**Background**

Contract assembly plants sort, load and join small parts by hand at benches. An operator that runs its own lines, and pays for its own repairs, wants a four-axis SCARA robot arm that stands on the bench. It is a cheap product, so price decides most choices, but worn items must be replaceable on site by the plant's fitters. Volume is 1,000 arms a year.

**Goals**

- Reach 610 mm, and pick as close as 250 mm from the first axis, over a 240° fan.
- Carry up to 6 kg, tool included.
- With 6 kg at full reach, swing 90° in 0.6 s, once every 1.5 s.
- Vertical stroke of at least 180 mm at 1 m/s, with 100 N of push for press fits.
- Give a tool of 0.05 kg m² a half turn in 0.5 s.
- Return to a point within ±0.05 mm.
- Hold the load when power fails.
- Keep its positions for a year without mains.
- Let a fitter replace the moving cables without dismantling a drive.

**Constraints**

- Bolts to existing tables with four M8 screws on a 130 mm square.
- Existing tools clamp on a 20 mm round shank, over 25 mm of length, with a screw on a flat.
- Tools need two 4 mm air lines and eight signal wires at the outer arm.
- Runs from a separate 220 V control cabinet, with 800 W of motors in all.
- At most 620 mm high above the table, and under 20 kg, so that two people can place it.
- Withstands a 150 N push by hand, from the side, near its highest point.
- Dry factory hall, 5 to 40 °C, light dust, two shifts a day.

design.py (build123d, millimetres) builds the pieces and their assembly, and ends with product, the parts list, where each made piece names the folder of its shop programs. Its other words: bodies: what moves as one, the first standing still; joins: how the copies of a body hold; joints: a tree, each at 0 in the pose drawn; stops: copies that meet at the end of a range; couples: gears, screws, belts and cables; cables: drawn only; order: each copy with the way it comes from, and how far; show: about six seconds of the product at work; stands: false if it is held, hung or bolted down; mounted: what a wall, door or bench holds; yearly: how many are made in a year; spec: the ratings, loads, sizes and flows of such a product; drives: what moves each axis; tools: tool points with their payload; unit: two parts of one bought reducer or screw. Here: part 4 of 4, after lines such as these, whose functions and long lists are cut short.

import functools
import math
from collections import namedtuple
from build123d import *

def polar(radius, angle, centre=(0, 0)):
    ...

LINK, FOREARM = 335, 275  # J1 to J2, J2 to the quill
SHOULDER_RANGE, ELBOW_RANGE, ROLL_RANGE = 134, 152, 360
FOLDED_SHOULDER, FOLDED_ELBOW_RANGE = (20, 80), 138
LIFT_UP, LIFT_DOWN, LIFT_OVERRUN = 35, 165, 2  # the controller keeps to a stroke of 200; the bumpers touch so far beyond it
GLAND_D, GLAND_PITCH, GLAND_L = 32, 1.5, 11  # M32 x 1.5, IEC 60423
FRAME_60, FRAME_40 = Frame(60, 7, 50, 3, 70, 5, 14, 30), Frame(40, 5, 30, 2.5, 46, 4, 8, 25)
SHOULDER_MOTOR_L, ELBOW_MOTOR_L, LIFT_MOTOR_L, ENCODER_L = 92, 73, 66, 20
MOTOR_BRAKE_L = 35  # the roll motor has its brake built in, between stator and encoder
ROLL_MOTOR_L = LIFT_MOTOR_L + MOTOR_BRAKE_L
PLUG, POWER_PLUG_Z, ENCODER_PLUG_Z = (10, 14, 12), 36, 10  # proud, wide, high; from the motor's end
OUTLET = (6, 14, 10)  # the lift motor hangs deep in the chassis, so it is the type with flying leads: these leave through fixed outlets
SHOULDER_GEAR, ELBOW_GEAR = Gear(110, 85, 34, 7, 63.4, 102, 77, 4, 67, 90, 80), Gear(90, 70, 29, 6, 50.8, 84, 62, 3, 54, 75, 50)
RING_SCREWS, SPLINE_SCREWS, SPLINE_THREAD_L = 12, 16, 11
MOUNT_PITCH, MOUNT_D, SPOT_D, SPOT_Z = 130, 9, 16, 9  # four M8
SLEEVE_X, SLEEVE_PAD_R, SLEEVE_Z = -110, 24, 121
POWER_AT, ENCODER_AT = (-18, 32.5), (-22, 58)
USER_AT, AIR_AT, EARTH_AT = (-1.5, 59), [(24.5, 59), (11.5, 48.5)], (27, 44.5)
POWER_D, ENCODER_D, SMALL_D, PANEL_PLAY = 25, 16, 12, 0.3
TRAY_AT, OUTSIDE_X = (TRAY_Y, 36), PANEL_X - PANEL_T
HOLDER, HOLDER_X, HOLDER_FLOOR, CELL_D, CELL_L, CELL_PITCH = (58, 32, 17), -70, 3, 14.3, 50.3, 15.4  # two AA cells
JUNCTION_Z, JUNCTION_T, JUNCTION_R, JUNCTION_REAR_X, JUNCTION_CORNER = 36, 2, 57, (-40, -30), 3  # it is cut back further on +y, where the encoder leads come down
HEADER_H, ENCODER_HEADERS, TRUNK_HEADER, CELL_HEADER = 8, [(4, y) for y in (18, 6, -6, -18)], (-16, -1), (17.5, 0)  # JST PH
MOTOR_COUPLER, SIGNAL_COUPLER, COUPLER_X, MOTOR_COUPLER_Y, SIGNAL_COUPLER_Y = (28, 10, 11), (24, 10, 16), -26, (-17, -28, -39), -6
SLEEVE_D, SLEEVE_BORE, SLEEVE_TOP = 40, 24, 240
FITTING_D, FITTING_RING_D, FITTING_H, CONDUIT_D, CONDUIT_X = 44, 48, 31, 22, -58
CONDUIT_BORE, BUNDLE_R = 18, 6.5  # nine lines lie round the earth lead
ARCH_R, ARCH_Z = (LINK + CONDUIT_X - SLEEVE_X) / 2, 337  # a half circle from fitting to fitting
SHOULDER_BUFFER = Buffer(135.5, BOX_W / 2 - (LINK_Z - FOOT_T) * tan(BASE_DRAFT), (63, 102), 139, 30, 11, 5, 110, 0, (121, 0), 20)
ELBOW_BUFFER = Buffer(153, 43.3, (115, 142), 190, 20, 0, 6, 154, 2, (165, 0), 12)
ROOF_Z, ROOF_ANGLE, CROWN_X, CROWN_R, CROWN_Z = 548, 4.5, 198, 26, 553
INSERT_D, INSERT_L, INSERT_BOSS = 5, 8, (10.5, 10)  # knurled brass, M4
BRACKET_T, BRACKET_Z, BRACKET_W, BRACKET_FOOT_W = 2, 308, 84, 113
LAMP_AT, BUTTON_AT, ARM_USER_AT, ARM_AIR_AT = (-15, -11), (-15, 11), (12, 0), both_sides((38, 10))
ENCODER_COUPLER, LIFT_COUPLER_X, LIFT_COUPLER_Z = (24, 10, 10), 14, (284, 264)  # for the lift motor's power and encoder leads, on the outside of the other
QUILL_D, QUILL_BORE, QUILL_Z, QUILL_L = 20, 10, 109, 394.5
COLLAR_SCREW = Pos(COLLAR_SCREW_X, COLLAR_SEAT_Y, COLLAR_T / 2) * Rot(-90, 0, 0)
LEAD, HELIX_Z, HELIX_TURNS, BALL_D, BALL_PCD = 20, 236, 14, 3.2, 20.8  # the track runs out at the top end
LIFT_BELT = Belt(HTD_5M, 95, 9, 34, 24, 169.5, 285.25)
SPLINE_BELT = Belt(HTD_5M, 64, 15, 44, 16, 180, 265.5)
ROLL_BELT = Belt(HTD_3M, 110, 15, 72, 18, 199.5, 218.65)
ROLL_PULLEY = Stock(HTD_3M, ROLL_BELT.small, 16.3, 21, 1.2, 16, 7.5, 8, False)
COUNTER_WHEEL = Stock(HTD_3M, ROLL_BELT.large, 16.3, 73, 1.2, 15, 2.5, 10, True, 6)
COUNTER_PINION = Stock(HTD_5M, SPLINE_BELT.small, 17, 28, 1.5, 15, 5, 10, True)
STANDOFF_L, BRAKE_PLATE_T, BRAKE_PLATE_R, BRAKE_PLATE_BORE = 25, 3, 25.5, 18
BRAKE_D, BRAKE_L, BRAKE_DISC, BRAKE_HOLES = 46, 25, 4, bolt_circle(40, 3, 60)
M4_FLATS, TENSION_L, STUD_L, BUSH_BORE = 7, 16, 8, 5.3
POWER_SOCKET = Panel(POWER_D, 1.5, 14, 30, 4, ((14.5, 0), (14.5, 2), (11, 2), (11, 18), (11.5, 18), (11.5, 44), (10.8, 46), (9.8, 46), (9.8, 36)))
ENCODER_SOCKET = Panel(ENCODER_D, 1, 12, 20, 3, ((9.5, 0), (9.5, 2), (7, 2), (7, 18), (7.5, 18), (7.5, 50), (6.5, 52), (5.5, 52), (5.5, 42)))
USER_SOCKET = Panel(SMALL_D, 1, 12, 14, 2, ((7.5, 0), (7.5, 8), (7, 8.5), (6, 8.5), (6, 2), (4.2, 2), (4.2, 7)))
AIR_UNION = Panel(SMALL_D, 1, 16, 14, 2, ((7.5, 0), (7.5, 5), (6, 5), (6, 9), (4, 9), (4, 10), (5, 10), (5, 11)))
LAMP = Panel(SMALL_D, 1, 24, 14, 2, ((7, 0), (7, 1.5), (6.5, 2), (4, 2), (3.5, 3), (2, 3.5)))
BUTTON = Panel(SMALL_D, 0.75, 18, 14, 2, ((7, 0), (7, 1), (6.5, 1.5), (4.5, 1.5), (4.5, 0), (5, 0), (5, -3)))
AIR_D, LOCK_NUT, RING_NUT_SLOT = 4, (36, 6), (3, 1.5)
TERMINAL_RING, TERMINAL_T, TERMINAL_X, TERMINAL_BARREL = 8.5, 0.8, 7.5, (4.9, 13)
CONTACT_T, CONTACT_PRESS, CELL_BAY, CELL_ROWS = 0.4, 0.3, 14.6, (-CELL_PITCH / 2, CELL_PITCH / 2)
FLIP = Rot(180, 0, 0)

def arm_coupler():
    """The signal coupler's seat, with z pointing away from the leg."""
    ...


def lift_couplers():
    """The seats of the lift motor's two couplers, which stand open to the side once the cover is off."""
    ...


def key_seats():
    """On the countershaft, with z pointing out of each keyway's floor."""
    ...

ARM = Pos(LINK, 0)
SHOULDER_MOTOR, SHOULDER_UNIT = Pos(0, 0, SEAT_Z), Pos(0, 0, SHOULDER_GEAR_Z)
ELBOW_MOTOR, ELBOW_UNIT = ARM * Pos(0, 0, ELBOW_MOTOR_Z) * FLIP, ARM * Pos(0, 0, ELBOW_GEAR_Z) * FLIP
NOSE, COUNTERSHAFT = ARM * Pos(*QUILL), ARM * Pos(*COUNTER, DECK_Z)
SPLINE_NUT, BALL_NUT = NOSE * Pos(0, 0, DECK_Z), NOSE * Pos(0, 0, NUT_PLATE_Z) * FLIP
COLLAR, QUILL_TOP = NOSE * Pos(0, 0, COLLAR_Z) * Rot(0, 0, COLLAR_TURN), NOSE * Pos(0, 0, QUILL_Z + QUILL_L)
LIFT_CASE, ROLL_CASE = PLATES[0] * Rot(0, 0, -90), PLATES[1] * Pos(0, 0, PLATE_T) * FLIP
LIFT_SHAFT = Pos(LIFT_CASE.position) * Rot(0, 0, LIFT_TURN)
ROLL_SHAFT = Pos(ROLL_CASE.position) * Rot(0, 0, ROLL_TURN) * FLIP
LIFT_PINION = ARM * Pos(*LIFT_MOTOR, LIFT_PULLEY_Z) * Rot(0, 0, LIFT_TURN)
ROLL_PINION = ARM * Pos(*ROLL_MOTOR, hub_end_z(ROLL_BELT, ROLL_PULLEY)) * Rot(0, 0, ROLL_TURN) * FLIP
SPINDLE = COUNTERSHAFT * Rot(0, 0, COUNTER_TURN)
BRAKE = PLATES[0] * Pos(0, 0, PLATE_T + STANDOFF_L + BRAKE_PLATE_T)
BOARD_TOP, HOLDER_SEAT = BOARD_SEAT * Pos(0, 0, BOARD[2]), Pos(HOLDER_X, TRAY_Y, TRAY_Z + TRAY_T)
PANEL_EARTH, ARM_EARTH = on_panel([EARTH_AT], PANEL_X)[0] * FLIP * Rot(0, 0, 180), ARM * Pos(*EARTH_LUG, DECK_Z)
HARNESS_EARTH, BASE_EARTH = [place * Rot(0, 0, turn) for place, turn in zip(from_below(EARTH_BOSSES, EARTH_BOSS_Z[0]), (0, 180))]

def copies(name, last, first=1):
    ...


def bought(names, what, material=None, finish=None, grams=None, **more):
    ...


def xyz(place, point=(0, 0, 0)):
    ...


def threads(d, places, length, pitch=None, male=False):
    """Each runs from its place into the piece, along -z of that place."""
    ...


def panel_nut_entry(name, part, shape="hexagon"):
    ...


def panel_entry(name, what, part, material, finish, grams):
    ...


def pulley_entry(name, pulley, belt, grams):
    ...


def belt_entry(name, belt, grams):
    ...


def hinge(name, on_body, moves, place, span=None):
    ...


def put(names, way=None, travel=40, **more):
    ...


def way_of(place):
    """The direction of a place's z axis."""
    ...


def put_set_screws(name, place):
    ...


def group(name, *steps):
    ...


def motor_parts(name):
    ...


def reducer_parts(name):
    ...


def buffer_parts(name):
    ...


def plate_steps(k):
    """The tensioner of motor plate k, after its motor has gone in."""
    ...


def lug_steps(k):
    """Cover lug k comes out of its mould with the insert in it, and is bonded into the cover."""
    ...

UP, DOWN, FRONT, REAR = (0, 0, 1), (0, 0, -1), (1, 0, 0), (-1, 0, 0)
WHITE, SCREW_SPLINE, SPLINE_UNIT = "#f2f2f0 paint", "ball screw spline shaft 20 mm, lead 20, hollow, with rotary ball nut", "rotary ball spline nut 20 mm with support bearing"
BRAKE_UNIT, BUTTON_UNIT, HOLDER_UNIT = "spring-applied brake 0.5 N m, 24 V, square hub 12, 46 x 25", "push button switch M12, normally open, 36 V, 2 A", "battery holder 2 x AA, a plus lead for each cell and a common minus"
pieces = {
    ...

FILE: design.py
    **bought("Spline nut ring", SPLINE_UNIT, "bearing steel", "steel", 150),
    **bought("Brake", BRAKE_UNIT, "mild steel S235", "zinc steel", 177), **bought("Brake disc", BRAKE_UNIT, "friction lining", "dark brown plastic", 13),
    **bought("Brake standoff", "male-female hexagon standoff M4 x 25 + 8, 7 across flats, steel", "steel", "zinc steel", 8, threads=threads(4, [Pos()], STUD_L, male=True) + threads(4, [Pos(0, 0, STANDOFF_L)], STUD_L)),
    **belt_entry("Lift belt", LIFT_BELT, 15), **belt_entry("Spline belt", SPLINE_BELT, 16), **belt_entry("Roll belt", ROLL_BELT, 11),
    **pulley_entry("Roll pulley", ROLL_PULLEY, ROLL_BELT, 10), **pulley_entry("Counter wheel", COUNTER_WHEEL, ROLL_BELT, 162), **pulley_entry("Counter pinion", COUNTER_PINION, SPLINE_BELT, 19),
    **bought("Bearing inner ring, Bearing outer ring", "BEARING 6000"),
    **bought("Wave washer", "wave spring washer for bearing 6000, 25.6 x 21.4 x 0.3, 40 N", "spring steel", "bright steel", 0.4, flexible=True),
    **bought("Circlip", "bore circlip DIN 472 26 x 1.2, groove 27.2 x 1.3", "spring steel", "blackened spring steel", 1.6, flexible=True),
    **bought("Shoulder buffer bush", "steel spacer bush 12 x 5.3 x 20", "steel", "zinc steel", 14.3),
    **bought("Elbow buffer bush", "steel spacer bush 12 x 5.3 x 12", "steel", "zinc steel", 8.6),

    **panel_entry("Power socket", "circular power connector M25, shell 16, 19 poles, 250 V, 10 A, panel", POWER_SOCKET, "PA6", "black plastic", 55),
    **panel_entry("Encoder socket", "circular signal connector M16, 19 poles, 60 V, 1 A, shielded, panel", ENCODER_SOCKET, "PA6", "black plastic", 25),
    **panel_entry("User socket", "circular signal socket 12 mm, 8 poles, 30 V, 2 A, panel", USER_SOCKET, "brass", "nickel", 12),
    **panel_entry("Air union", "push-in bulkhead union M12x1, 4 mm tube, 10 bar", AIR_UNION, "brass", "nickel", 14),
    **panel_entry("Status lamp", "panel indicator lamp 12 mm, LED, 24 V DC, amber", LAMP, "brass", "orange plastic", 12),
    **panel_entry("Release button", BUTTON_UNIT, BUTTON, "stainless steel 304", "stainless steel", 5),
    **bought("Release button cap", BUTTON_UNIT, "stainless steel 304", "stainless steel", 1),
    **panel_nut_entry("Power socket nut", POWER_SOCKET, "round and slotted,"), **panel_nut_entry("Encoder socket nut", ENCODER_SOCKET, "round and slotted,"),
    **panel_nut_entry("User socket nut, Air union nut, Lamp nut", USER_SOCKET), **panel_nut_entry("Button nut", BUTTON),
    **bought("Conduit fitting", "swivel conduit fitting M32x1.5 for 22 x 18 conduit, with split strain relief", "PA6", "black plastic", 40, threads=threads(GLAND_D, [Pos()], GLAND_L, GLAND_PITCH, True)),
    **bought("Conduit lock nut", "lock nut M32x1.5, hexagon 36", "brass", "nickel", 15, threads=threads(GLAND_D, [FLIP], LOCK_NUT[1], GLAND_PITCH)),
    **bought("Earth terminal", "crimp ring terminal M4, blue, 1.5-2.5 mm2, bent 90 degrees", "copper", "tin", 0.8),
    **bought("Motor coupler", "wire-to-wire coupler with plugs, keyed and latching, snap-in, 4 poles, 250 V, 9 A", "PA6", "white plastic", 4),
    **bought("Signal coupler", "wire-to-wire coupler with plugs, keyed and latching, snap-in, 14 poles, 60 V, 2 A", "PA6", "white plastic", 4),
    **bought("Encoder coupler", "wire-to-wire coupler with plugs, keyed and latching, snap-in, 8 poles, 60 V, 2 A", "PA6", "white plastic", 3),
    **bought("Encoder header", "JST PH header B7B-PH-K with plug, 7 poles, 2 A", "PA6", "white plastic", 0.7),
    **bought("Trunk header", "JST PH header B11B-PH-K with plug, 11 poles, 2 A", "PA6", "white plastic", 1.1),
    **bought("Cell header", "JST PH header B3B-PH-K with plug, 3 poles, 2 A", "PA6", "white plastic", 0.3),
    **bought("Cell holder", HOLDER_UNIT, "ABS", "black plastic", 9), **bought("Cell contact", HOLDER_UNIT, "spring steel", "nickel", 0.2, flexible=True),
    **bought("Cell", "CELL AA", finish="violet plastic"),  # lithium thionyl chloride, 3.6 V, 2.4 Ah

    **bought("Washer screw", "ISO4762 M3x8"), **bought("Elbow spline screw", "ISO4762 M3x20"), **bought("Elbow ring screw, Brake screw", "ISO4762 M3x30"),
    **bought("Earth screw, Brake plate screw", "ISO4762 M4x8"), **bought("Bracket screw, Quill motor screw", "ISO4762 M4x10"), **bought("Shaft screw, Plate screw", "ISO4762 M4x12"),
    **bought("Spline ring screw, Collar screw", "ISO4762 M4x16"), **bought("Shoulder spline screw", "ISO4762 M4x20"), **bought("Shoulder ring screw", "ISO4762 M4x35"), **bought("Lug screw", "ISO4762 M4x50"),
    **bought("Seat screw, Arm motor screw", "ISO4762 M5x16"), **bought("Elbow buffer screw, Frame screw", "ISO4762 M5x20"), **bought("Shoulder buffer screw", "ISO4762 M5x30"), **bought("Pillar screw", "ISO4762 M5x80"),
    **bought("Tray screw, Board screw", "ISO7380 M3x6"), **bought("Bottom plate screw", "ISO7380 M3x8"), **bought("Panel screw, Junction plate screw, Earth stud, Cover screw", "ISO7380 M4x8"),
    **bought("Ball ring screw", "ISO7380 M4x16"), **bought("Pulley screw", "ISO7380 M5x10"),
    **bought("Holder screw", "ISO10642 M3x5"), **bought("Nut cover screw, Cap screw", "ISO10642 M3x8"), **bought("End screw", "ISO10642 M4x10"),
    **bought("Roll set screw", "ISO4026 M4x4"), **bought("Lift set screw", "ISO4026 M4x6"),
    **bought("Tension screw", "ISO4017 M4x16"), **bought("Tension nut", "ISO4035 M4"), **bought("Earth nut", "ISO4032 M4"),
    **bought("Plate washer", "ISO7089 M4"), **bought("Frame washer", "ISO7089 M5"),
    **bought("Shoulder buffer washer, Elbow buffer washer", "large or penny washer ISO7093 M5, 15 x 1, zinc steel", "steel", "zinc steel", 1.2),
    **bought("Tray clinch nut", "CLINCH M3"), **bought("Bracket clinch nut", "CLINCH M4"), **bought("Board standoff", "STANDOFF M3x8"), **bought("Lug insert", f"INSERT M4x{INSERT_L}"),
}

bodies = {
    "base": ["Base-1"],
    "shoulder rotor": ["Shoulder rotor-1", "Key-1", "Shoulder wave generator-1", "Generator washer-1", "Shaft screw-1", *copies("Washer screw", 4)],
    "link": ["Inner link-1", "Shoulder flexspline-1", "Shoulder hat seal-1", *copies("Shoulder ring screw", RING_SCREWS), "Elbow flexspline-1", "Elbow hat seal-1", *copies("Elbow ring screw", RING_SCREWS),
             *copies("Cap gasket", 2), *copies("Joint cap", 2), *copies("Cap screw", 8), *buffer_parts("Shoulder")],
    "elbow rotor": ["Elbow rotor-1", "Key-2", "Elbow wave generator-1", "Generator washer-2", "Shaft screw-2", *copies("Washer screw", 8, 5)],
    "forearm": ["Forearm chassis-1", "Elbow circular spline-1", "Elbow spline seal-1", *copies("Elbow spline screw", SPLINE_SCREWS), "Elbow motor-1", "Elbow encoder-1", "Motor seal-2", *copies("Arm motor screw", 8, 5),
                *buffer_parts("Elbow"), "Countershaft frame-1", *copies("Bearing outer ring", 2), "Wave washer-1", "Circlip-1", *copies("Frame washer", 2), *copies("Frame screw", 2),
                *copies("Motor plate", 2), *copies("Plate washer", 6), *copies("Plate screw", 6), *copies("Tension screw", 2), *copies("Tension nut", 2), *copies("Quill motor screw", 4),
                "Roll motor-1", "Roll encoder-1", "Roll belt-1", "Spline belt-1", "Lift motor-1", "Lift encoder-1", "Lift belt-1",
                *copies("Brake standoff", 2), "Brake plate-1", *copies("Brake plate screw", 2), "Brake-1", *copies("Brake screw", 3),
                "Spline nut ring-1", *copies("Spline ring screw", 6), *copies("Pillar", 4), "Nut plate-1", *copies("Pillar screw", 4), "Ball nut ring-1", *copies("Ball ring screw", 6),
                "Nut cover-1", *copies("Nut cover screw", 3), "Cable bracket-1", *copies("Bracket screw", 4), *copies("Bracket clinch nut", 4), "Conduit fitting-2", "Conduit lock nut-1",
                "User socket-2", "User socket nut-2", *copies("Air union", 4, 3), *copies("Air union nut", 4, 3), "Status lamp-1", "Lamp nut-1", "Release button-1", "Release button cap-1", "Button nut-1",
                "Signal coupler-2", "Motor coupler-4", "Encoder coupler-1", "Earth terminal-2", "Earth screw-1", "Cover-1", *copies("Cover screw", 4), *copies("Cover lug", 2), *copies("Lug insert", 2), *copies("Lug screw", 2)],
    "roll rotor": ["Roll rotor-1", "Roll pulley-1", *copies("Roll set screw", 2)],
    "countershaft": ["Countershaft-1", *copies("Bearing inner ring", 2), *copies("Counter key", 2), "Counter wheel-1", "Counter pinion-1", *copies("End washer", 2), *copies("End screw", 2)],
    "spline nut": ["Spline nut-1", "Spline pulley-1", *copies("Pulley screw", 6)],
    "lift rotor": ["Lift rotor-1", "Lift pulley-1", "Pulley flange-1", *copies("Lift set screw", 2), "Brake disc-1"],
    "ball nut": ["Ball nut-1", "Screw pulley-1", *copies("Pulley screw", 12, 7)],
    "quill": ["Quill-1", "Stop collar-1", "Collar screw-1", "Quill circlip-1", *copies("Lift bumper", 2), "Thrust washer-1", "Stop plug-1"],
}

HEADERS = [*copies("Encoder header", 4), "Trunk header-1", "Cell header-1"]
BASE_COUPLERS, LIFT_COUPLERS = [*copies("Motor coupler", 3), "Signal coupler-1"], ["Motor coupler-4", "Encoder coupler-1"]

# Every screw in a drive, and every set screw, goes in with medium thread locker.
# The belts are endless: each is hung over its pulleys as these go in, and is listed as wound
# The lift belt passes over no flange: it comes down with the quill, and the lift pulley is laid in its loop and slid onto the shaft, with the motor plate fully forward.
# The harness is made on the bench, with its conduit, fittings and plugs, and is exchanged whole. It is plugged in at the forearm first, once the bracket is screwed down:
# at the elbow and roll motors, and for the lift motor at the two couplers on the bracket's leg, so no motor or belt is disturbed.
# The cover goes over its free end, whose plugs then pass down the sleeve one behind another. The air lines and the J1 motor are plugged in with the panel standing off its window.
# All other plugs go into the junction plate's couplers and board through the open foot, and the bottom plate closes that last.
order = [
    put("Base-1"), put("Motor seat-1", UP), put(copies("Seat screw", 8), UP),
    group("inner link",
          put("Inner link-1"),
          group("shoulder reducer", put(reducer_parts("Shoulder")), put("Shoulder hat seal-1", UP, 10), put("Shoulder spline seal-1", DOWN, 10)),
          put("@shoulder reducer", DOWN, 70), put(copies("Shoulder ring screw", RING_SCREWS), DOWN, 70),
          group("elbow reducer", put(reducer_parts("Elbow")), put("Elbow hat seal-1", DOWN, 10), put("Elbow spline seal-1", UP, 10)),
          put("@elbow reducer", UP, 60), put(copies("Elbow ring screw", RING_SCREWS), UP, 60),
          *[put(name, DOWN, 50) for name in buffer_parts("Shoulder")]),
    put("@inner link", UP), put(copies("Shoulder spline screw", SPLINE_SCREWS), DOWN, 30),
    group("shoulder motor", put(motor_parts("Shoulder")), put("Key-1", FRONT, 10), put("Motor seal-1", UP)),
    put("@shoulder motor", DOWN, 170), put(copies("Arm motor screw", 4), DOWN, 145),
    put("Generator washer-1", UP), put(["Shaft screw-1", *copies("Washer screw", 4)], UP, 50),
    put("Cap gasket-1", UP, 10), put("Joint cap-1", UP, 10), put(copies("Cap screw", 4), UP, 15),

    put("Forearm chassis-1", UP), put(copies("Elbow spline screw", SPLINE_SCREWS), UP, 80),
    group("elbow motor", put(motor_parts("Elbow")), put("Key-2", FRONT, 10), put("Motor seal-2", DOWN)),
    put("@elbow motor", UP, 90), put(copies("Arm motor screw", 8, 5), UP, 90),
    put("Generator washer-2", DOWN), put(["Shaft screw-2", *copies("Washer screw", 8, 5)], DOWN, 50),
    put("Cap gasket-2", DOWN, 10), put("Joint cap-2", DOWN, 10), put(copies("Cap screw", 8, 5), DOWN, 15),
    *[put(name, DOWN) for name in buffer_parts("Elbow")],

    group("countershaft",
          put("Countershaft frame-1"),
          group("spindle", put("Countershaft-1"), put(["Bearing inner ring-1", "Bearing outer ring-1"], DOWN), put(["Bearing inner ring-2", "Bearing outer ring-2"], UP),
                put(copies("Counter key", 2), way_of(SPINDLE * key_seats()[0]), 10)),
          put("@spindle", UP, 60), put("Wave washer-1", UP), put("Circlip-1", UP),
          *[put(name, DOWN) for name in ("Counter wheel-1", "End washer-1", "End screw-1")], *[put(name, UP) for name in ("Counter pinion-1", "End washer-2", "End screw-2")]),
    put("@countershaft", UP, 80), put(copies("Frame washer", 2), UP), put(copies("Frame screw", 2), UP),
    group("roll motor", put("Motor plate-2"), put(motor_parts("Roll"), UP), put(copies("Quill motor screw", 4, 3), UP, 115), put("Roll pulley-1", DOWN), *put_set_screws("Roll set screw", ROLL_PINION), *plate_steps(2)),
    put("@roll motor", UP, 80), put("Roll belt-1", in_place="wound"), put(copies("Plate washer", 6, 4), UP, 115), put(copies("Plate screw", 6, 4), UP, 120),
    put(["Spline nut ring-1", "Spline nut-1"], UP, 60), put(copies("Spline ring screw", 6), UP), put("Spline pulley-1", UP), put(copies("Pulley screw", 6), UP), put("Spline belt-1", in_place="wound"),
    group("lift motor", put("Motor plate-1"), put(motor_parts("Lift"), DOWN), put(copies("Quill motor screw", 2), DOWN, 80), *plate_steps(1)),
    put("@lift motor", UP, 100), put(copies("Plate washer", 3), UP), put(copies("Plate screw", 3), UP), put(copies("Pillar", 4), UP, 30),
    group("quill", put(["Quill-1", "Ball nut-1", "Ball nut ring-1"]), put("Nut plate-1", UP, 230), put(copies("Ball ring screw", 6), DOWN), put("Screw pulley-1", DOWN, 190), put(copies("Pulley screw", 12, 7), DOWN),
          put("Thrust washer-1", UP), put("Lift bumper-2", UP), put("Stop plug-1", UP)),
    put("@quill", UP, 180), put(copies("Pillar screw", 4), UP, 90),
    group("lift pulley", put("Lift pulley-1"), put("Pulley flange-1", DOWN, 10)), put("@lift pulley", UP), put("Lift belt-1", in_place="wound"), *put_set_screws("Lift set screw", LIFT_PINION),
    put(copies("Brake standoff", 2), UP), put("Brake plate-1", UP), put(copies("Brake plate screw", 2), UP), put(["Brake-1", "Brake disc-1"], UP), put(copies("Brake screw", 3), UP),
    put("Nut cover-1", DOWN, 100), put(copies("Nut cover screw", 3), DOWN, 15),
    put("Lift bumper-1", DOWN, 60), put("Stop collar-1", DOWN, 55), put("Quill circlip-1", DOWN), put("Collar screw-1", way_of(COLLAR * COLLAR_SCREW)),

    put("Earth terminal-2", UP), put("Earth screw-1", UP),
    group("cable bracket",
          put("Cable bracket-1"), put(copies("Bracket clinch nut", 4), DOWN, 10), put(["Conduit fitting-2", "User socket-2", *copies("Air union", 4, 3), "Status lamp-1"], UP), put(["Release button-1", "Release button cap-1"], UP),
          put(["Conduit lock nut-1", "User socket nut-2", *copies("Air union nut", 4, 3), "Lamp nut-1", "Button nut-1"], DOWN, 30), put("Signal coupler-2", way_of(arm_coupler()), 5),
          put(LIFT_COUPLERS, way_of(lift_couplers()[0]), 5)),
    put("@cable bracket", UP, 100), put(copies("Bracket screw", 4), UP),
    group("cover", put("Cover-1"), *lug_steps(1), *lug_steps(2)),
    put("@cover", UP, 300), put(copies("Cover screw", 4), UP, 50), put(copies("Lug screw", 2), DOWN, 60),

    put("Conduit sleeve-1", UP), put("Conduit fitting-1", UP),
    group("connector panel",
          put("Connector panel-1"), put("Tray clinch nut-1", FRONT, 5), put(["Power socket-1", "Encoder socket-1", "User socket-1", *copies("Air union", 2), "Earth stud-1"], REAR),
          put(["Power socket nut-1", "Encoder socket nut-1", "User socket nut-1", *copies("Air union nut", 2)], FRONT, 20), put("Earth terminal-1", FRONT, 20), put("Earth nut-1", FRONT, 20)),
    put("@connector panel", REAR), put(copies("Panel screw", 4), REAR, 15),
    put(copies("Earth terminal", 4, 3), DOWN), put(copies("Earth screw", 3, 2), DOWN, 50),
    group("junction plate",
          put("Junction plate-1"), put(copies("Board standoff", 4), UP, 10), put(BASE_COUPLERS, DOWN, 10),
          group("board", put("Encoder board-1"), put(HEADERS, DOWN, 10)), put("@board", DOWN, 20), put(copies("Board screw", 4), DOWN, 15)),
    put("@junction plate", DOWN, 45), put(copies("Junction plate screw", 3), DOWN, 50),
    put("Bottom plate-1", DOWN, 10), put(copies("Bottom plate screw", 6), DOWN, 15),
    group("battery tray", put("Battery tray-1"), put(["Cell holder-1", *copies("Cell contact", 4)], UP, 20), put(copies("Holder screw", 2), UP, 25), put(copies("Cell", 2), UP, 20)),
    put("@battery tray", REAR, 70), put("Tray screw-1", REAR, 15),
]


def in_base(at, way):
    return ["base", [round(value, 1) for value in at], list(way)]


def in_arm(at, way):
    return ["forearm", [round(value, 1) for value in (LINK + at[0], at[1], at[2])], list(way)]


def at_plug(case, length, plug_z, side=0, proud=PLUG[0]):
    """Where a lead enters a forearm motor's plug or outlet: from its end, or from one side."""
    spot = case * Pos(-(FRAME_40 if side else FRAME_60).size / 2, 0, plug_z - length) * (Pos(-proud / 2, side * PLUG[1] / 2) * Rot(side * 90, 0, 0) if side else Pos(-proud, 0) * Rot(0, 90, 0))
    return ["forearm", xyz(spot), way_of(spot)]


def in_conduit(radius=0, angle=0):
    """From the top of the sleeve over the arch to the forearm, at a place in the conduit's section."""
    x, y = polar(radius, angle)
    arch = [(polar(ARCH_R + x, turn, (SLEEVE_X + ARCH_R, ARCH_Z)), polar(1, turn - 90)) for turn in (120, 60)]
    return [*[in_base((SLEEVE_X - x, y, z), UP) for z in (SLEEVE_TOP + FITTING_H, ARCH_Z)],
            *[["link", [round(value, 1) for value in (at[0], y, at[1])], [round(way[0], 3), 0, round(way[1], 3)]] for at, way in arch],
            in_arm((CONDUIT_X + x, y, BRACKET_Z + FITTING_H), DOWN)]


def round_bend(a, b):
    """The middle of a sharp turn between two points on one body, placed so that the turn is an arc."""
    p, q, u, v = Vector(a[1]), Vector(b[1]), Vector(a[2]).normalized(), Vector(b[2]).normalized()
    if a[0] != b[0] or u.dot(v) > 0.5:
        return []
    handle = (q - p).length / (3 * math.cos(math.radians(u.get_angle(v)) / 4) ** 2)
    at, way = (p + q) / 2 + (u - v) * (3 * handle / 8), (q - p - (u + v) * (handle / 2)).normalized()
    return [[a[0], [round(value, 1) for value in at], [round(value, 3) for value in way]]]


def lead(d, finish, *points):
    return {"d": d, "finish": finish + " plastic", "through": [points[0], *[point for a, b in zip(points, points[1:]) for point in (*round_bend(a, b), b)]]}


def from_socket(at, part, radius=0, angle=0):
    return in_base((OUTSIDE_X + part.barrel, *polar(radius, angle, at)), FRONT)


def power_pin(angle):
    return from_socket(POWER_AT, POWER_SOCKET, POWER_D / 4, angle)


def at_header(at, leaving=False):
    return in_base(xyz(BOARD_TOP, (*at, HEADER_H)), DOWN if leaving else UP)


def at_coupler(y, size, end):
    """The panel's leads enter a coupler at the front (1), and the harness leaves it at the rear (-1)."""
    return in_base((COUPLER_X + end * size[0] / 2, y, JUNCTION_Z - size[2] / 2), REAR)


def service_loop(y, size):
    """Forward along the floor, round and back into a coupler: the bight pays out as the panel is drawn off."""
    (x0, x1), end = LOOP_X, at_coupler(y, size, 1)
    low, high = Vector(x1, y - LOOP_LEAN, LOOP_Z), Vector(x1, y, end[1][2])
    turn = (low + high) / 2 + Vector((high - low).length / 2, 0, 0)
    return [in_base((x0, y, LOOP_Z), FRONT), in_base(low, FRONT), in_base(turn, high - low), in_base(high, REAR), end]


def at_arm_coupler(end, across=0):
    return ["forearm", xyz(ARM * arm_coupler(), (end * SIGNAL_COUPLER[0] / 2, 0, SIGNAL_COUPLER[2] / 2 + across)), list(FRONT)]


def at_lift_coupler(k, size, end):
    return ["forearm", xyz(ARM * lift_couplers()[k], (end * size[0] / 2, 0, size[2] / 2)), list(FRONT)]


def at_shoulder_plug(plug_z):
    return in_base(xyz(SHOULDER_MOTOR, (-FRAME_60.size / 2 - PLUG[0], 0, plug_z - SHOULDER_MOTOR_L)), FRONT)


def harness(angle, radius=BUNDLE_R):
    """Round the bend under the sleeve, up it and through the conduit, at one place in the bundle."""
    (x, y), mouth = polar(radius, angle), SLEEVE_Z - GLAND_L - 2
    bend = BIGHT_R + BUNDLE_R + x
    return [in_base((SLEEVE_X - x + bend, y, mouth - bend), REAR), in_base((SLEEVE_X - x, y, mouth), UP), *in_conduit(radius, angle), in_arm((CONDUIT_X + x, y, BRACKET_Z - GLAND_L), DOWN)]


def up_to(at, part):
    return in_arm((*at, BRACKET_Z - part.barrel), UP)


def at_brake(turn, way):
    spot = BRAKE * Rot(0, 0, turn) * Pos(-BRAKE_D / 2, 0, 18) * Rot(0, way * 90, 0)
    return ["forearm", xyz(spot), way_of(spot)]


def at_terminal(body, place, leaving=False):
    return [body, xyz(place, (TERMINAL_X, 0, TERMINAL_BARREL[1])), way_of(place if leaving else place * FLIP)]


# Robot cables with thin ETFE cores; the ten lines in the conduit fill 40 % of its bore
MOTOR_LEAD, ENCODER_LEAD, TRUNK_LEAD = 4, 3.3, 4.2  # screened: 4 x 0.5 for 600 V, 3 x 2 x 0.08 and 5 x 2 x 0.08 mm2
SIGNAL_LEAD, BRANCH, PAIR, EARTH_LEAD = 3.6, 3, 2, 2.2  # 14, 6 or 8, and 2 or 3 cores of 0.14 mm2; one core of 1.5
BIGHT_R = 14
# Every lead from the connector panel lets it come 60 off the base, plugged in; none is fixed to the bottom plate
LOOP_X, LOOP_Z, LOOP_LEAN = (-50, 20), 6.5, 14

# Supply, all from the controller cabinet (mains breaker, four servo drives, fused 24 V supply, two-channel stop), which is left out.
# Its stop button makes a category 1 stop: the drives brake the arm at peak torque (from full speed with 6 kg, J1 in about 55 and J2 in about 65 degrees).
# Then, or at once if the mains fails, their torque is taken off, dynamic brake relays short all four motors, and both holding brakes close.
# Toward either end of J1 and J2 the drives hold the speed to what the shorted motor alone, at about rated torque, can stop before that end; the caps take what is left.
# After an encoder alarm or a lost zero they allow only jogging at 250 mm/s, which is 0.4 J at a cap.
#   Power socket, one conductor a pole, 18 of 19: twelve phases, four motor earths, and the earths of panel and base
#     220 V three-phase from each drive: shoulder 400 W, 2.6 A, 7.8 A peak; elbow 200 W, 1.6 A, 4.8 A peak; lift and roll 100 W, 1.1 A, 3.3 A peak each
#     each motor lead's screen goes with its earth core; the forearm chassis is earthed from the base's second boss; no lead runs in the inner link
#   Encoder socket, extra-low voltage only, 16 of 19 poles, the screen on its shell
#     5 V, 0.5 A and four RS-485 pairs to the encoder board, and from it one lead to each 17-bit encoder (0.1 A); the board joins all screens to the frame
#     24 V, 1 A: one brake output for the lift brake (0.29 A) and, looped on from it, the roll motor's (0.26 A); the status lamp (15 mA);
#     the release button, an input on which the cabinet opens both brakes while the shorted motors let the quill sink slowly
#   3.6 V from two lithium cells, through a diode each and a 0.1 A resettable fuse, keeps the encoders' turn counts (0.2 mA); they are changed one at a time
#   For the user's tool: eight signal cores, which share the 14-core lead with the 24 V pairs, and two 4 mm air lines
cables = [
    lead(CONDUIT_D, "black", *in_conduit()),
    # In the base
    lead(MOTOR_LEAD, "orange", power_pin(90), in_base((-58, -37, 44), (7, -4, 2)), in_base((-38, -41, 61), (2, 0, 9)), in_base((-48, -35, 81), (-9, 6, 4)), in_base((-57, -12, 80), (3, 9, -2)),
         at_shoulder_plug(POWER_PLUG_Z)),
    *[lead(MOTOR_LEAD, "orange", power_pin(angle), *service_loop(y, MOTOR_COUPLER)) for angle, y in zip((330, 270, 210), MOTOR_COUPLER_Y)],
    lead(EARTH_LEAD, "yellow", power_pin(30), in_base((-73, 0, 35), (4, 9, 0)), in_base((-75, 21, 36), (-8, 9, 1)), at_terminal("base", PANEL_EARTH)),
    lead(EARTH_LEAD, "yellow", power_pin(150), in_base((-61, -26, 33), (9, -2, -2)), in_base((-45, -37, 16), (-1, -2, -3)), in_base((-72, -43, 6), (-6, 1, 0)), at_terminal("base", BASE_EARTH)),
    lead(TRUNK_LEAD, "green", from_socket(ENCODER_AT, ENCODER_SOCKET, 3, 90), in_base((-43, 8, 37), (6, 5, -8)), in_base((-19, 5, 23), (8, -3, -1)), in_base((27, -8, 14), (9, -1, -1)),
         in_base((48, 14, 12), (-1, 4, 0)), in_base((28, 25, 10), (-6, -2, -1)), in_base((9, 13, 7), (-8, -6, 3)), at_header(TRUNK_HEADER)),
    lead(BRANCH, "grey", from_socket(ENCODER_AT, ENCODER_SOCKET, 3, 270), in_base((-71, -16, 32), (4, 2, -9)), *service_loop(SIGNAL_COUPLER_Y - 3.5, SIGNAL_COUPLER)),
    lead(BRANCH, "grey", from_socket(USER_AT, USER_SOCKET), in_base((-72, -3, 38), (4, -1, -9)), *service_loop(SIGNAL_COUPLER_Y + 0.5, SIGNAL_COUPLER)),
    lead(ENCODER_LEAD, "green", at_header(ENCODER_HEADERS[0], True), in_base((3, 35, 7), (-9, 3, 2)), in_base((-31, 38, 24), (-9, -2, 6)), in_base((-52, 22, 39), (-2, -3, 2)), at_shoulder_plug(ENCODER_PLUG_Z)),
    # The cells' lead has the slack for the drawer to come right out
    lead(PAIR, "red", in_base(xyz(HOLDER_SEAT, (HOLDER[0] / 2, CELL_ROWS[1], HOLDER[2] / 2)), FRONT), in_base((-8, 42, 17), (9, 7, -1)), in_base((24, 54, 14), (8, -4, -1)), in_base((33, 38, 11), (-1, -7, -1)),
         in_base((16, 26, 8), (-8, 1, -1)), at_header(CELL_HEADER)),
    # The harness: motor leads on one side of the bundle, encoder leads on the other
    lead(MOTOR_LEAD, "orange", at_coupler(MOTOR_COUPLER_Y[0], MOTOR_COUPLER, -1), in_base((-59, -14, 51), (-1, 2, 7)), *harness(200),
         in_arm((-62, -4, 247), (2, 1, -4)), at_plug(ELBOW_MOTOR, ELBOW_MOTOR_L, POWER_PLUG_Z)),
    lead(MOTOR_LEAD, "orange", at_coupler(MOTOR_COUPLER_Y[1], MOTOR_COUPLER, -1), in_base((-60, -20, 52), (-2, 3, 9)), *harness(240),
         in_arm((-51, 13, 277), (4, 9, -2)), in_arm((-37, 42, 275), (9, 8, 2)), at_lift_coupler(0, MOTOR_COUPLER, -1)),
    lead(MOTOR_LEAD, "orange", at_coupler(MOTOR_COUPLER_Y[2], MOTOR_COUPLER, -1), in_base((-64, -23, 54), (-3, 5, 9)), *harness(280),
         in_arm((-3, -36, 256), (9, 0, -1)), in_arm((32, -28, 259), (7, 3, 2)), in_arm((51, -21, 266), (9, 2, 2)), at_plug(ROLL_CASE, ROLL_MOTOR_L, POWER_PLUG_Z + MOTOR_BRAKE_L, -1)),
    lead(ENCODER_LEAD, "green", at_header(ENCODER_HEADERS[3], True), in_base((-29, 13, 7), (-4, -8, 3)), in_base((-54, 5, 68), (-7, -2, 9)), *harness(160),
         in_arm((-61, -1, 275), (3, -1, -7)), at_plug(ELBOW_MOTOR, ELBOW_MOTOR_L, ENCODER_PLUG_Z)),
    lead(ENCODER_LEAD, "green", at_header(ENCODER_HEADERS[2], True), in_base((-15, 21, 8), (-9, -4, 0)), in_base((-39, 15, 35), (-2, 0, 3)), in_base((-54, 17, 61), (-4, 3, 9)), *harness(120),
         in_arm((-44, 30, 268), (8, 9, -4)), at_lift_coupler(1, ENCODER_COUPLER, -1)),
    lead(ENCODER_LEAD, "green", at_header(ENCODER_HEADERS[1], True), in_base((-12, 30, 7), (-9, 1, 3)), in_base((-34, 31, 27), (-7, -1, 9)), in_base((-62, 18, 65), (1, -6, 9)), *harness(80),
         in_arm((-33, 14, 273), (9, 3, -2)), in_arm((7, 22, 274), (5, 0, 1)), in_arm((26, 20, 279), (9, -2, 3)), in_arm((63, 4, 296), (9, -7, 8)), at_plug(ROLL_CASE, ROLL_MOTOR_L, ENCODER_PLUG_Z, -1)),
    lead(SIGNAL_LEAD, "grey", at_coupler(SIGNAL_COUPLER_Y, SIGNAL_COUPLER, -1), in_base((-63, -5, 51), (-5, 0, 8)), *harness(320),
         in_arm((-48, -13, 283), (5, -8, -4)), at_arm_coupler(-1)),
    lead(EARTH_LEAD, "yellow", at_terminal("base", HARNESS_EARTH, True), in_base((-53, 42, 13), (4, 1, 9)), in_base((-53, 40, 49), (-1, -1, 5)), in_base((-59, 19, 79), (-3, -4, 3)), *harness(0, 0),
         in_arm((-64, 3, 278), (-6, -1, -9)), at_terminal("forearm", ARM_EARTH)),

    lead(AIR_D, "blue", from_socket(AIR_AT[0], AIR_UNION), in_base((-53, 35, 54), (9, 2, 5)), in_base((-46, 32, 73), (-4, -5, 9)), in_base((-61, 23, 79), (-8, -4, -3)), *harness(40),
         in_arm((-30, 5, 273), (4, 0, -1)), in_arm((6, 7, 271), (9, 1, 0)), up_to(ARM_AIR_AT[0], AIR_UNION)),
    lead(AIR_D, "blue", from_socket(AIR_AT[1], AIR_UNION), in_base((-55, 21, 51), (9, 2, 7)), in_base((-49, 20, 64), (0, -4, 9)), in_base((-65, 7, 78), (-9, -4, 1)), *harness(0),
         in_arm((-31, -6, 274), (7, -2, -2)), in_arm((9, -13, 271), FRONT), up_to(ARM_AIR_AT[1], AIR_UNION)),
    # In the forearm; the lift motor's own two leads come up from behind the wall to their couplers on the bracket
    lead(MOTOR_LEAD, "orange", at_lift_coupler(0, MOTOR_COUPLER, 1), in_arm((58, 55, 263), (5, 2, -8)), in_arm((83, 59, 243), (9, -1, -2)), at_plug(LIFT_CASE, LIFT_MOTOR_L, POWER_PLUG_Z, -1, OUTLET[0])),
    lead(ENCODER_LEAD, "green", at_lift_coupler(1, ENCODER_COUPLER, 1), in_arm((58, 58, 244), (5, 3, -9)), in_arm((86, 59, 219), (9, -2, -3)), at_plug(LIFT_CASE, LIFT_MOTOR_L, ENCODER_PLUG_Z, -1, OUTLET[0])),
    lead(BRANCH, "grey", at_arm_coupler(1, 5), in_arm((15, -13, 282), (0, 6, 1)), up_to(ARM_USER_AT, USER_SOCKET)),
    lead(PAIR, "grey", at_arm_coupler(1, 1), in_arm((14, -24, 281), (4, 7, -3)), in_arm((10, -11, 274), (-8, 5, -4)), up_to(LAMP_AT, LAMP)),
    lead(PAIR, "grey", at_arm_coupler(1, -2), in_arm((12, -20, 277), (-1, 4, -1)), in_arm((2, -4, 275), (-1, 1, 0)), up_to(BUTTON_AT, BUTTON)),
    lead(PAIR, "grey", at_arm_coupler(1, -5), in_arm((45, -6, 291), (7, 9, 4)), in_arm((73, 29, 316), (4, 3, 3)), at_brake(0, 1)),
    lead(PAIR, "grey", at_brake(25, -1), in_arm((78, 11, 317), (-2, -6, -3)), in_arm((75, -11, 310), (0, -9, -3)), at_plug(ROLL_CASE, ROLL_MOTOR_L, POWER_PLUG_Z, -1)),
]

product = {
    "name": "Economy SCARA robot, 610 mm",
    "yearly": 1000,
    "pieces": pieces,
    "bodies": bodies,
    "joins": [
        ["Tray clinch nut-1", "Connector panel-1", "press"],
        *[[name, "Junction plate-1", "press"] for name in copies("Board standoff", 4)],
        *[[name, "Junction plate-1", "snap"] for name in BASE_COUPLERS], *[[name, "Cable bracket-1", "snap"] for name in ("Signal coupler-2", *LIFT_COUPLERS)],
        *[[name, "Cable bracket-1", "press"] for name in copies("Bracket clinch nut", 4)],
        *[[name, "Encoder board-1", "solder"] for name in HEADERS],
        *[[name, "Cell holder-1", "snap"] for name in copies("Cell", 2)],
        ["Key-1", "Shoulder rotor-1", "press"], ["Key-2", "Elbow rotor-1", "press"],
        *[[name, "Countershaft-1", "press"] for name in (*copies("Bearing inner ring", 2), *copies("Counter key", 2))],
        ["Circlip-1", "Countershaft frame-1", "snap"], ["Quill circlip-1", "Quill-1", "snap"], ["Pulley flange-1", "Lift pulley-1", "press"],
        *[[name, "Cover-1", "glue"] for name in copies("Cover lug", 2)],  # solvent cement, with the cover standing on a chassis
        *[[f"Cover lug-{k}", f"Lug insert-{k}", "overmould"] for k in (1, 2)],
        ["Stop collar-1", "Quill-1", "clamp"], *[[name, "Quill-1", "press"] for name in copies("Lift bumper", 2)], ["Thrust washer-1", "Lift bumper-2", "glue"],
    ],
    "joints": [
        hinge("shoulder", "base", "link", SHOULDER_UNIT * Pos(0, 0, SHOULDER_GEAR.height / 2), SHOULDER_RANGE),
        hinge("elbow", "link", "forearm", ELBOW_UNIT * Pos(0, 0, ELBOW_GEAR.height / 2), ELBOW_RANGE),
        hinge("roll", "forearm", "spline nut", SPLINE_NUT, ROLL_RANGE),
        {"name": "lift", "type": "slide", "on": "spline nut", "moves": "quill", "at": xyz(SPLINE_NUT), "axis": [0, 0, 1], "range": [-LIFT_DOWN - LIFT_OVERRUN, LIFT_UP + LIFT_OVERRUN]},
        hinge("shoulder rotor", "base", "shoulder rotor", SHOULDER_MOTOR),
        hinge("elbow rotor", "forearm", "elbow rotor", ELBOW_MOTOR),
        hinge("countershaft", "forearm", "countershaft", COUNTERSHAFT),
        hinge("roll rotor", "forearm", "roll rotor", ROLL_SHAFT),
        hinge("ball nut", "forearm", "ball nut", BALL_NUT),
        hinge("lift rotor", "forearm", "lift rotor", LIFT_SHAFT),
    ],
    "stops": [
        *[{"joint": "shoulder", "at": side * SHOULDER_BUFFER.stop, "between": ["Shoulder buffer-1", "Base-1"]} for side in (1, -1)],
        *[{"joint": "elbow", "at": side * ELBOW_BUFFER.stop, "between": ["Elbow buffer-1", "Inner link-1"]} for side in (1, -1)],
        {"joint": "lift", "at": LIFT_UP + LIFT_OVERRUN, "between": ["Lift bumper-1", "Spline nut-1"]},
        {"joint": "lift", "at": -LIFT_DOWN - LIFT_OVERRUN, "between": ["Thrust washer-1", "Ball nut-1"]},
    ],
    "couples": [
        {"follows": "shoulder rotor", "drive": "shoulder", "ratio": -SHOULDER_GEAR.ratio, "between": ["Shoulder wave generator-1", "Shoulder flexspline-1"], "unit": True},
        {"follows": "elbow rotor", "drive": "elbow", "ratio": ELBOW_GEAR.ratio, "between": ["Elbow wave generator-1", "Elbow flexspline-1"], "unit": True},
        {"follows": "countershaft", "drive": "roll", "between": ["Counter pinion-1", "Spline pulley-1"], "belt": "Spline belt-1", "ratio": SPLINE_BELT.large / SPLINE_BELT.small},
        {"follows": "roll rotor", "drive": "countershaft", "between": ["Roll pulley-1", "Counter wheel-1"], "belt": "Roll belt-1", "ratio": ROLL_BELT.large / ROLL_BELT.small},
        # The ball nut also turns one to one with the roll, so that the quill keeps its height
        {"follows": "ball nut", "drive": "lift", "ratio": -360 / LEAD, "between": ["Ball nut-1", "Quill-1"], "unit": True},
        {"follows": "lift rotor", "drive": "ball nut", "between": ["Lift pulley-1", "Screw pulley-1"], "belt": "Lift belt-1", "ratio": LIFT_BELT.large / LIFT_BELT.small},
    ],
    # Motor torque x ratio x efficiency (0.7 for a strain wave, 0.9 for belts and screw), or the reducer's own rating where that is less.
    # The lift brake alone would let the load screw the quill down through a free spline nut, so the roll is braked too.
    "drives": [
        {"joint": "shoulder", "by": ["Shoulder motor-1", "Shoulder rotor-1"], "rated": 63, "peak": 137, "speed": 420},
        {"joint": "elbow", "by": ["Elbow motor-1", "Elbow rotor-1"], "rated": 22, "peak": 56, "speed": 720, "limit": {"shoulder_same_way": list(FOLDED_SHOULDER), "within": [ELBOW_RANGE, FOLDED_ELBOW_RANGE]}},
        {"joint": "lift", "by": ["Lift motor-1", "Lift rotor-1"], "rated": 125, "peak": 375, "speed": 1100, "brake": True, "with": "roll"},
        {"joint": "roll", "by": ["Roll motor-1", "Roll rotor-1"], "rated": 3.2, "peak": 9.6, "speed": 2000, "brake": True},
    ],
    "tools": [{"on": "Quill-1", "at": xyz(NOSE, (0, 0, QUILL_Z)), "payload_kg": 6}],
    "cables": cables,
    "order": order,
    "show": [
        {"move": {"shoulder": -55, "elbow": 85, "lift": 25}, "seconds": 1},
        {"move": {"lift": -85}, "seconds": 0.5},
        {"move": {"lift": 25}, "seconds": 0.5},
        {"move": {"shoulder": 85, "elbow": -115, "roll": 270}, "seconds": 1.5},
        {"move": {"lift": -85, "roll": 360}, "seconds": 0.6},
        {"move": {"lift": 25}, "seconds": 0.5},
        {"move": {"shoulder": 0, "elbow": 0, "roll": 0, "lift": 0}, "seconds": 1.4},
    ],
    "stands": False,
    "mounted": ["Base-1"],
    "spec": {"grams": 17000, "volts": 220, "watts": 800, "mates": [["Base-1", f"holes {MOUNT_PITCH}"]],
             "loads": [{"on": "Quill-1", "newtons": 375, "way": list(UP), "at": xyz(NOSE, (0, 0, QUILL_Z))},  # the lift's peak thrust
                       {"on": "Cover-1", "newtons": 150, "way": [0, 1, 0], "at": xyz(ARM, (CROWN_X + CROWN_R, -CROWN_R, ROOF_Z - 10))}]},  # a hand's push
}
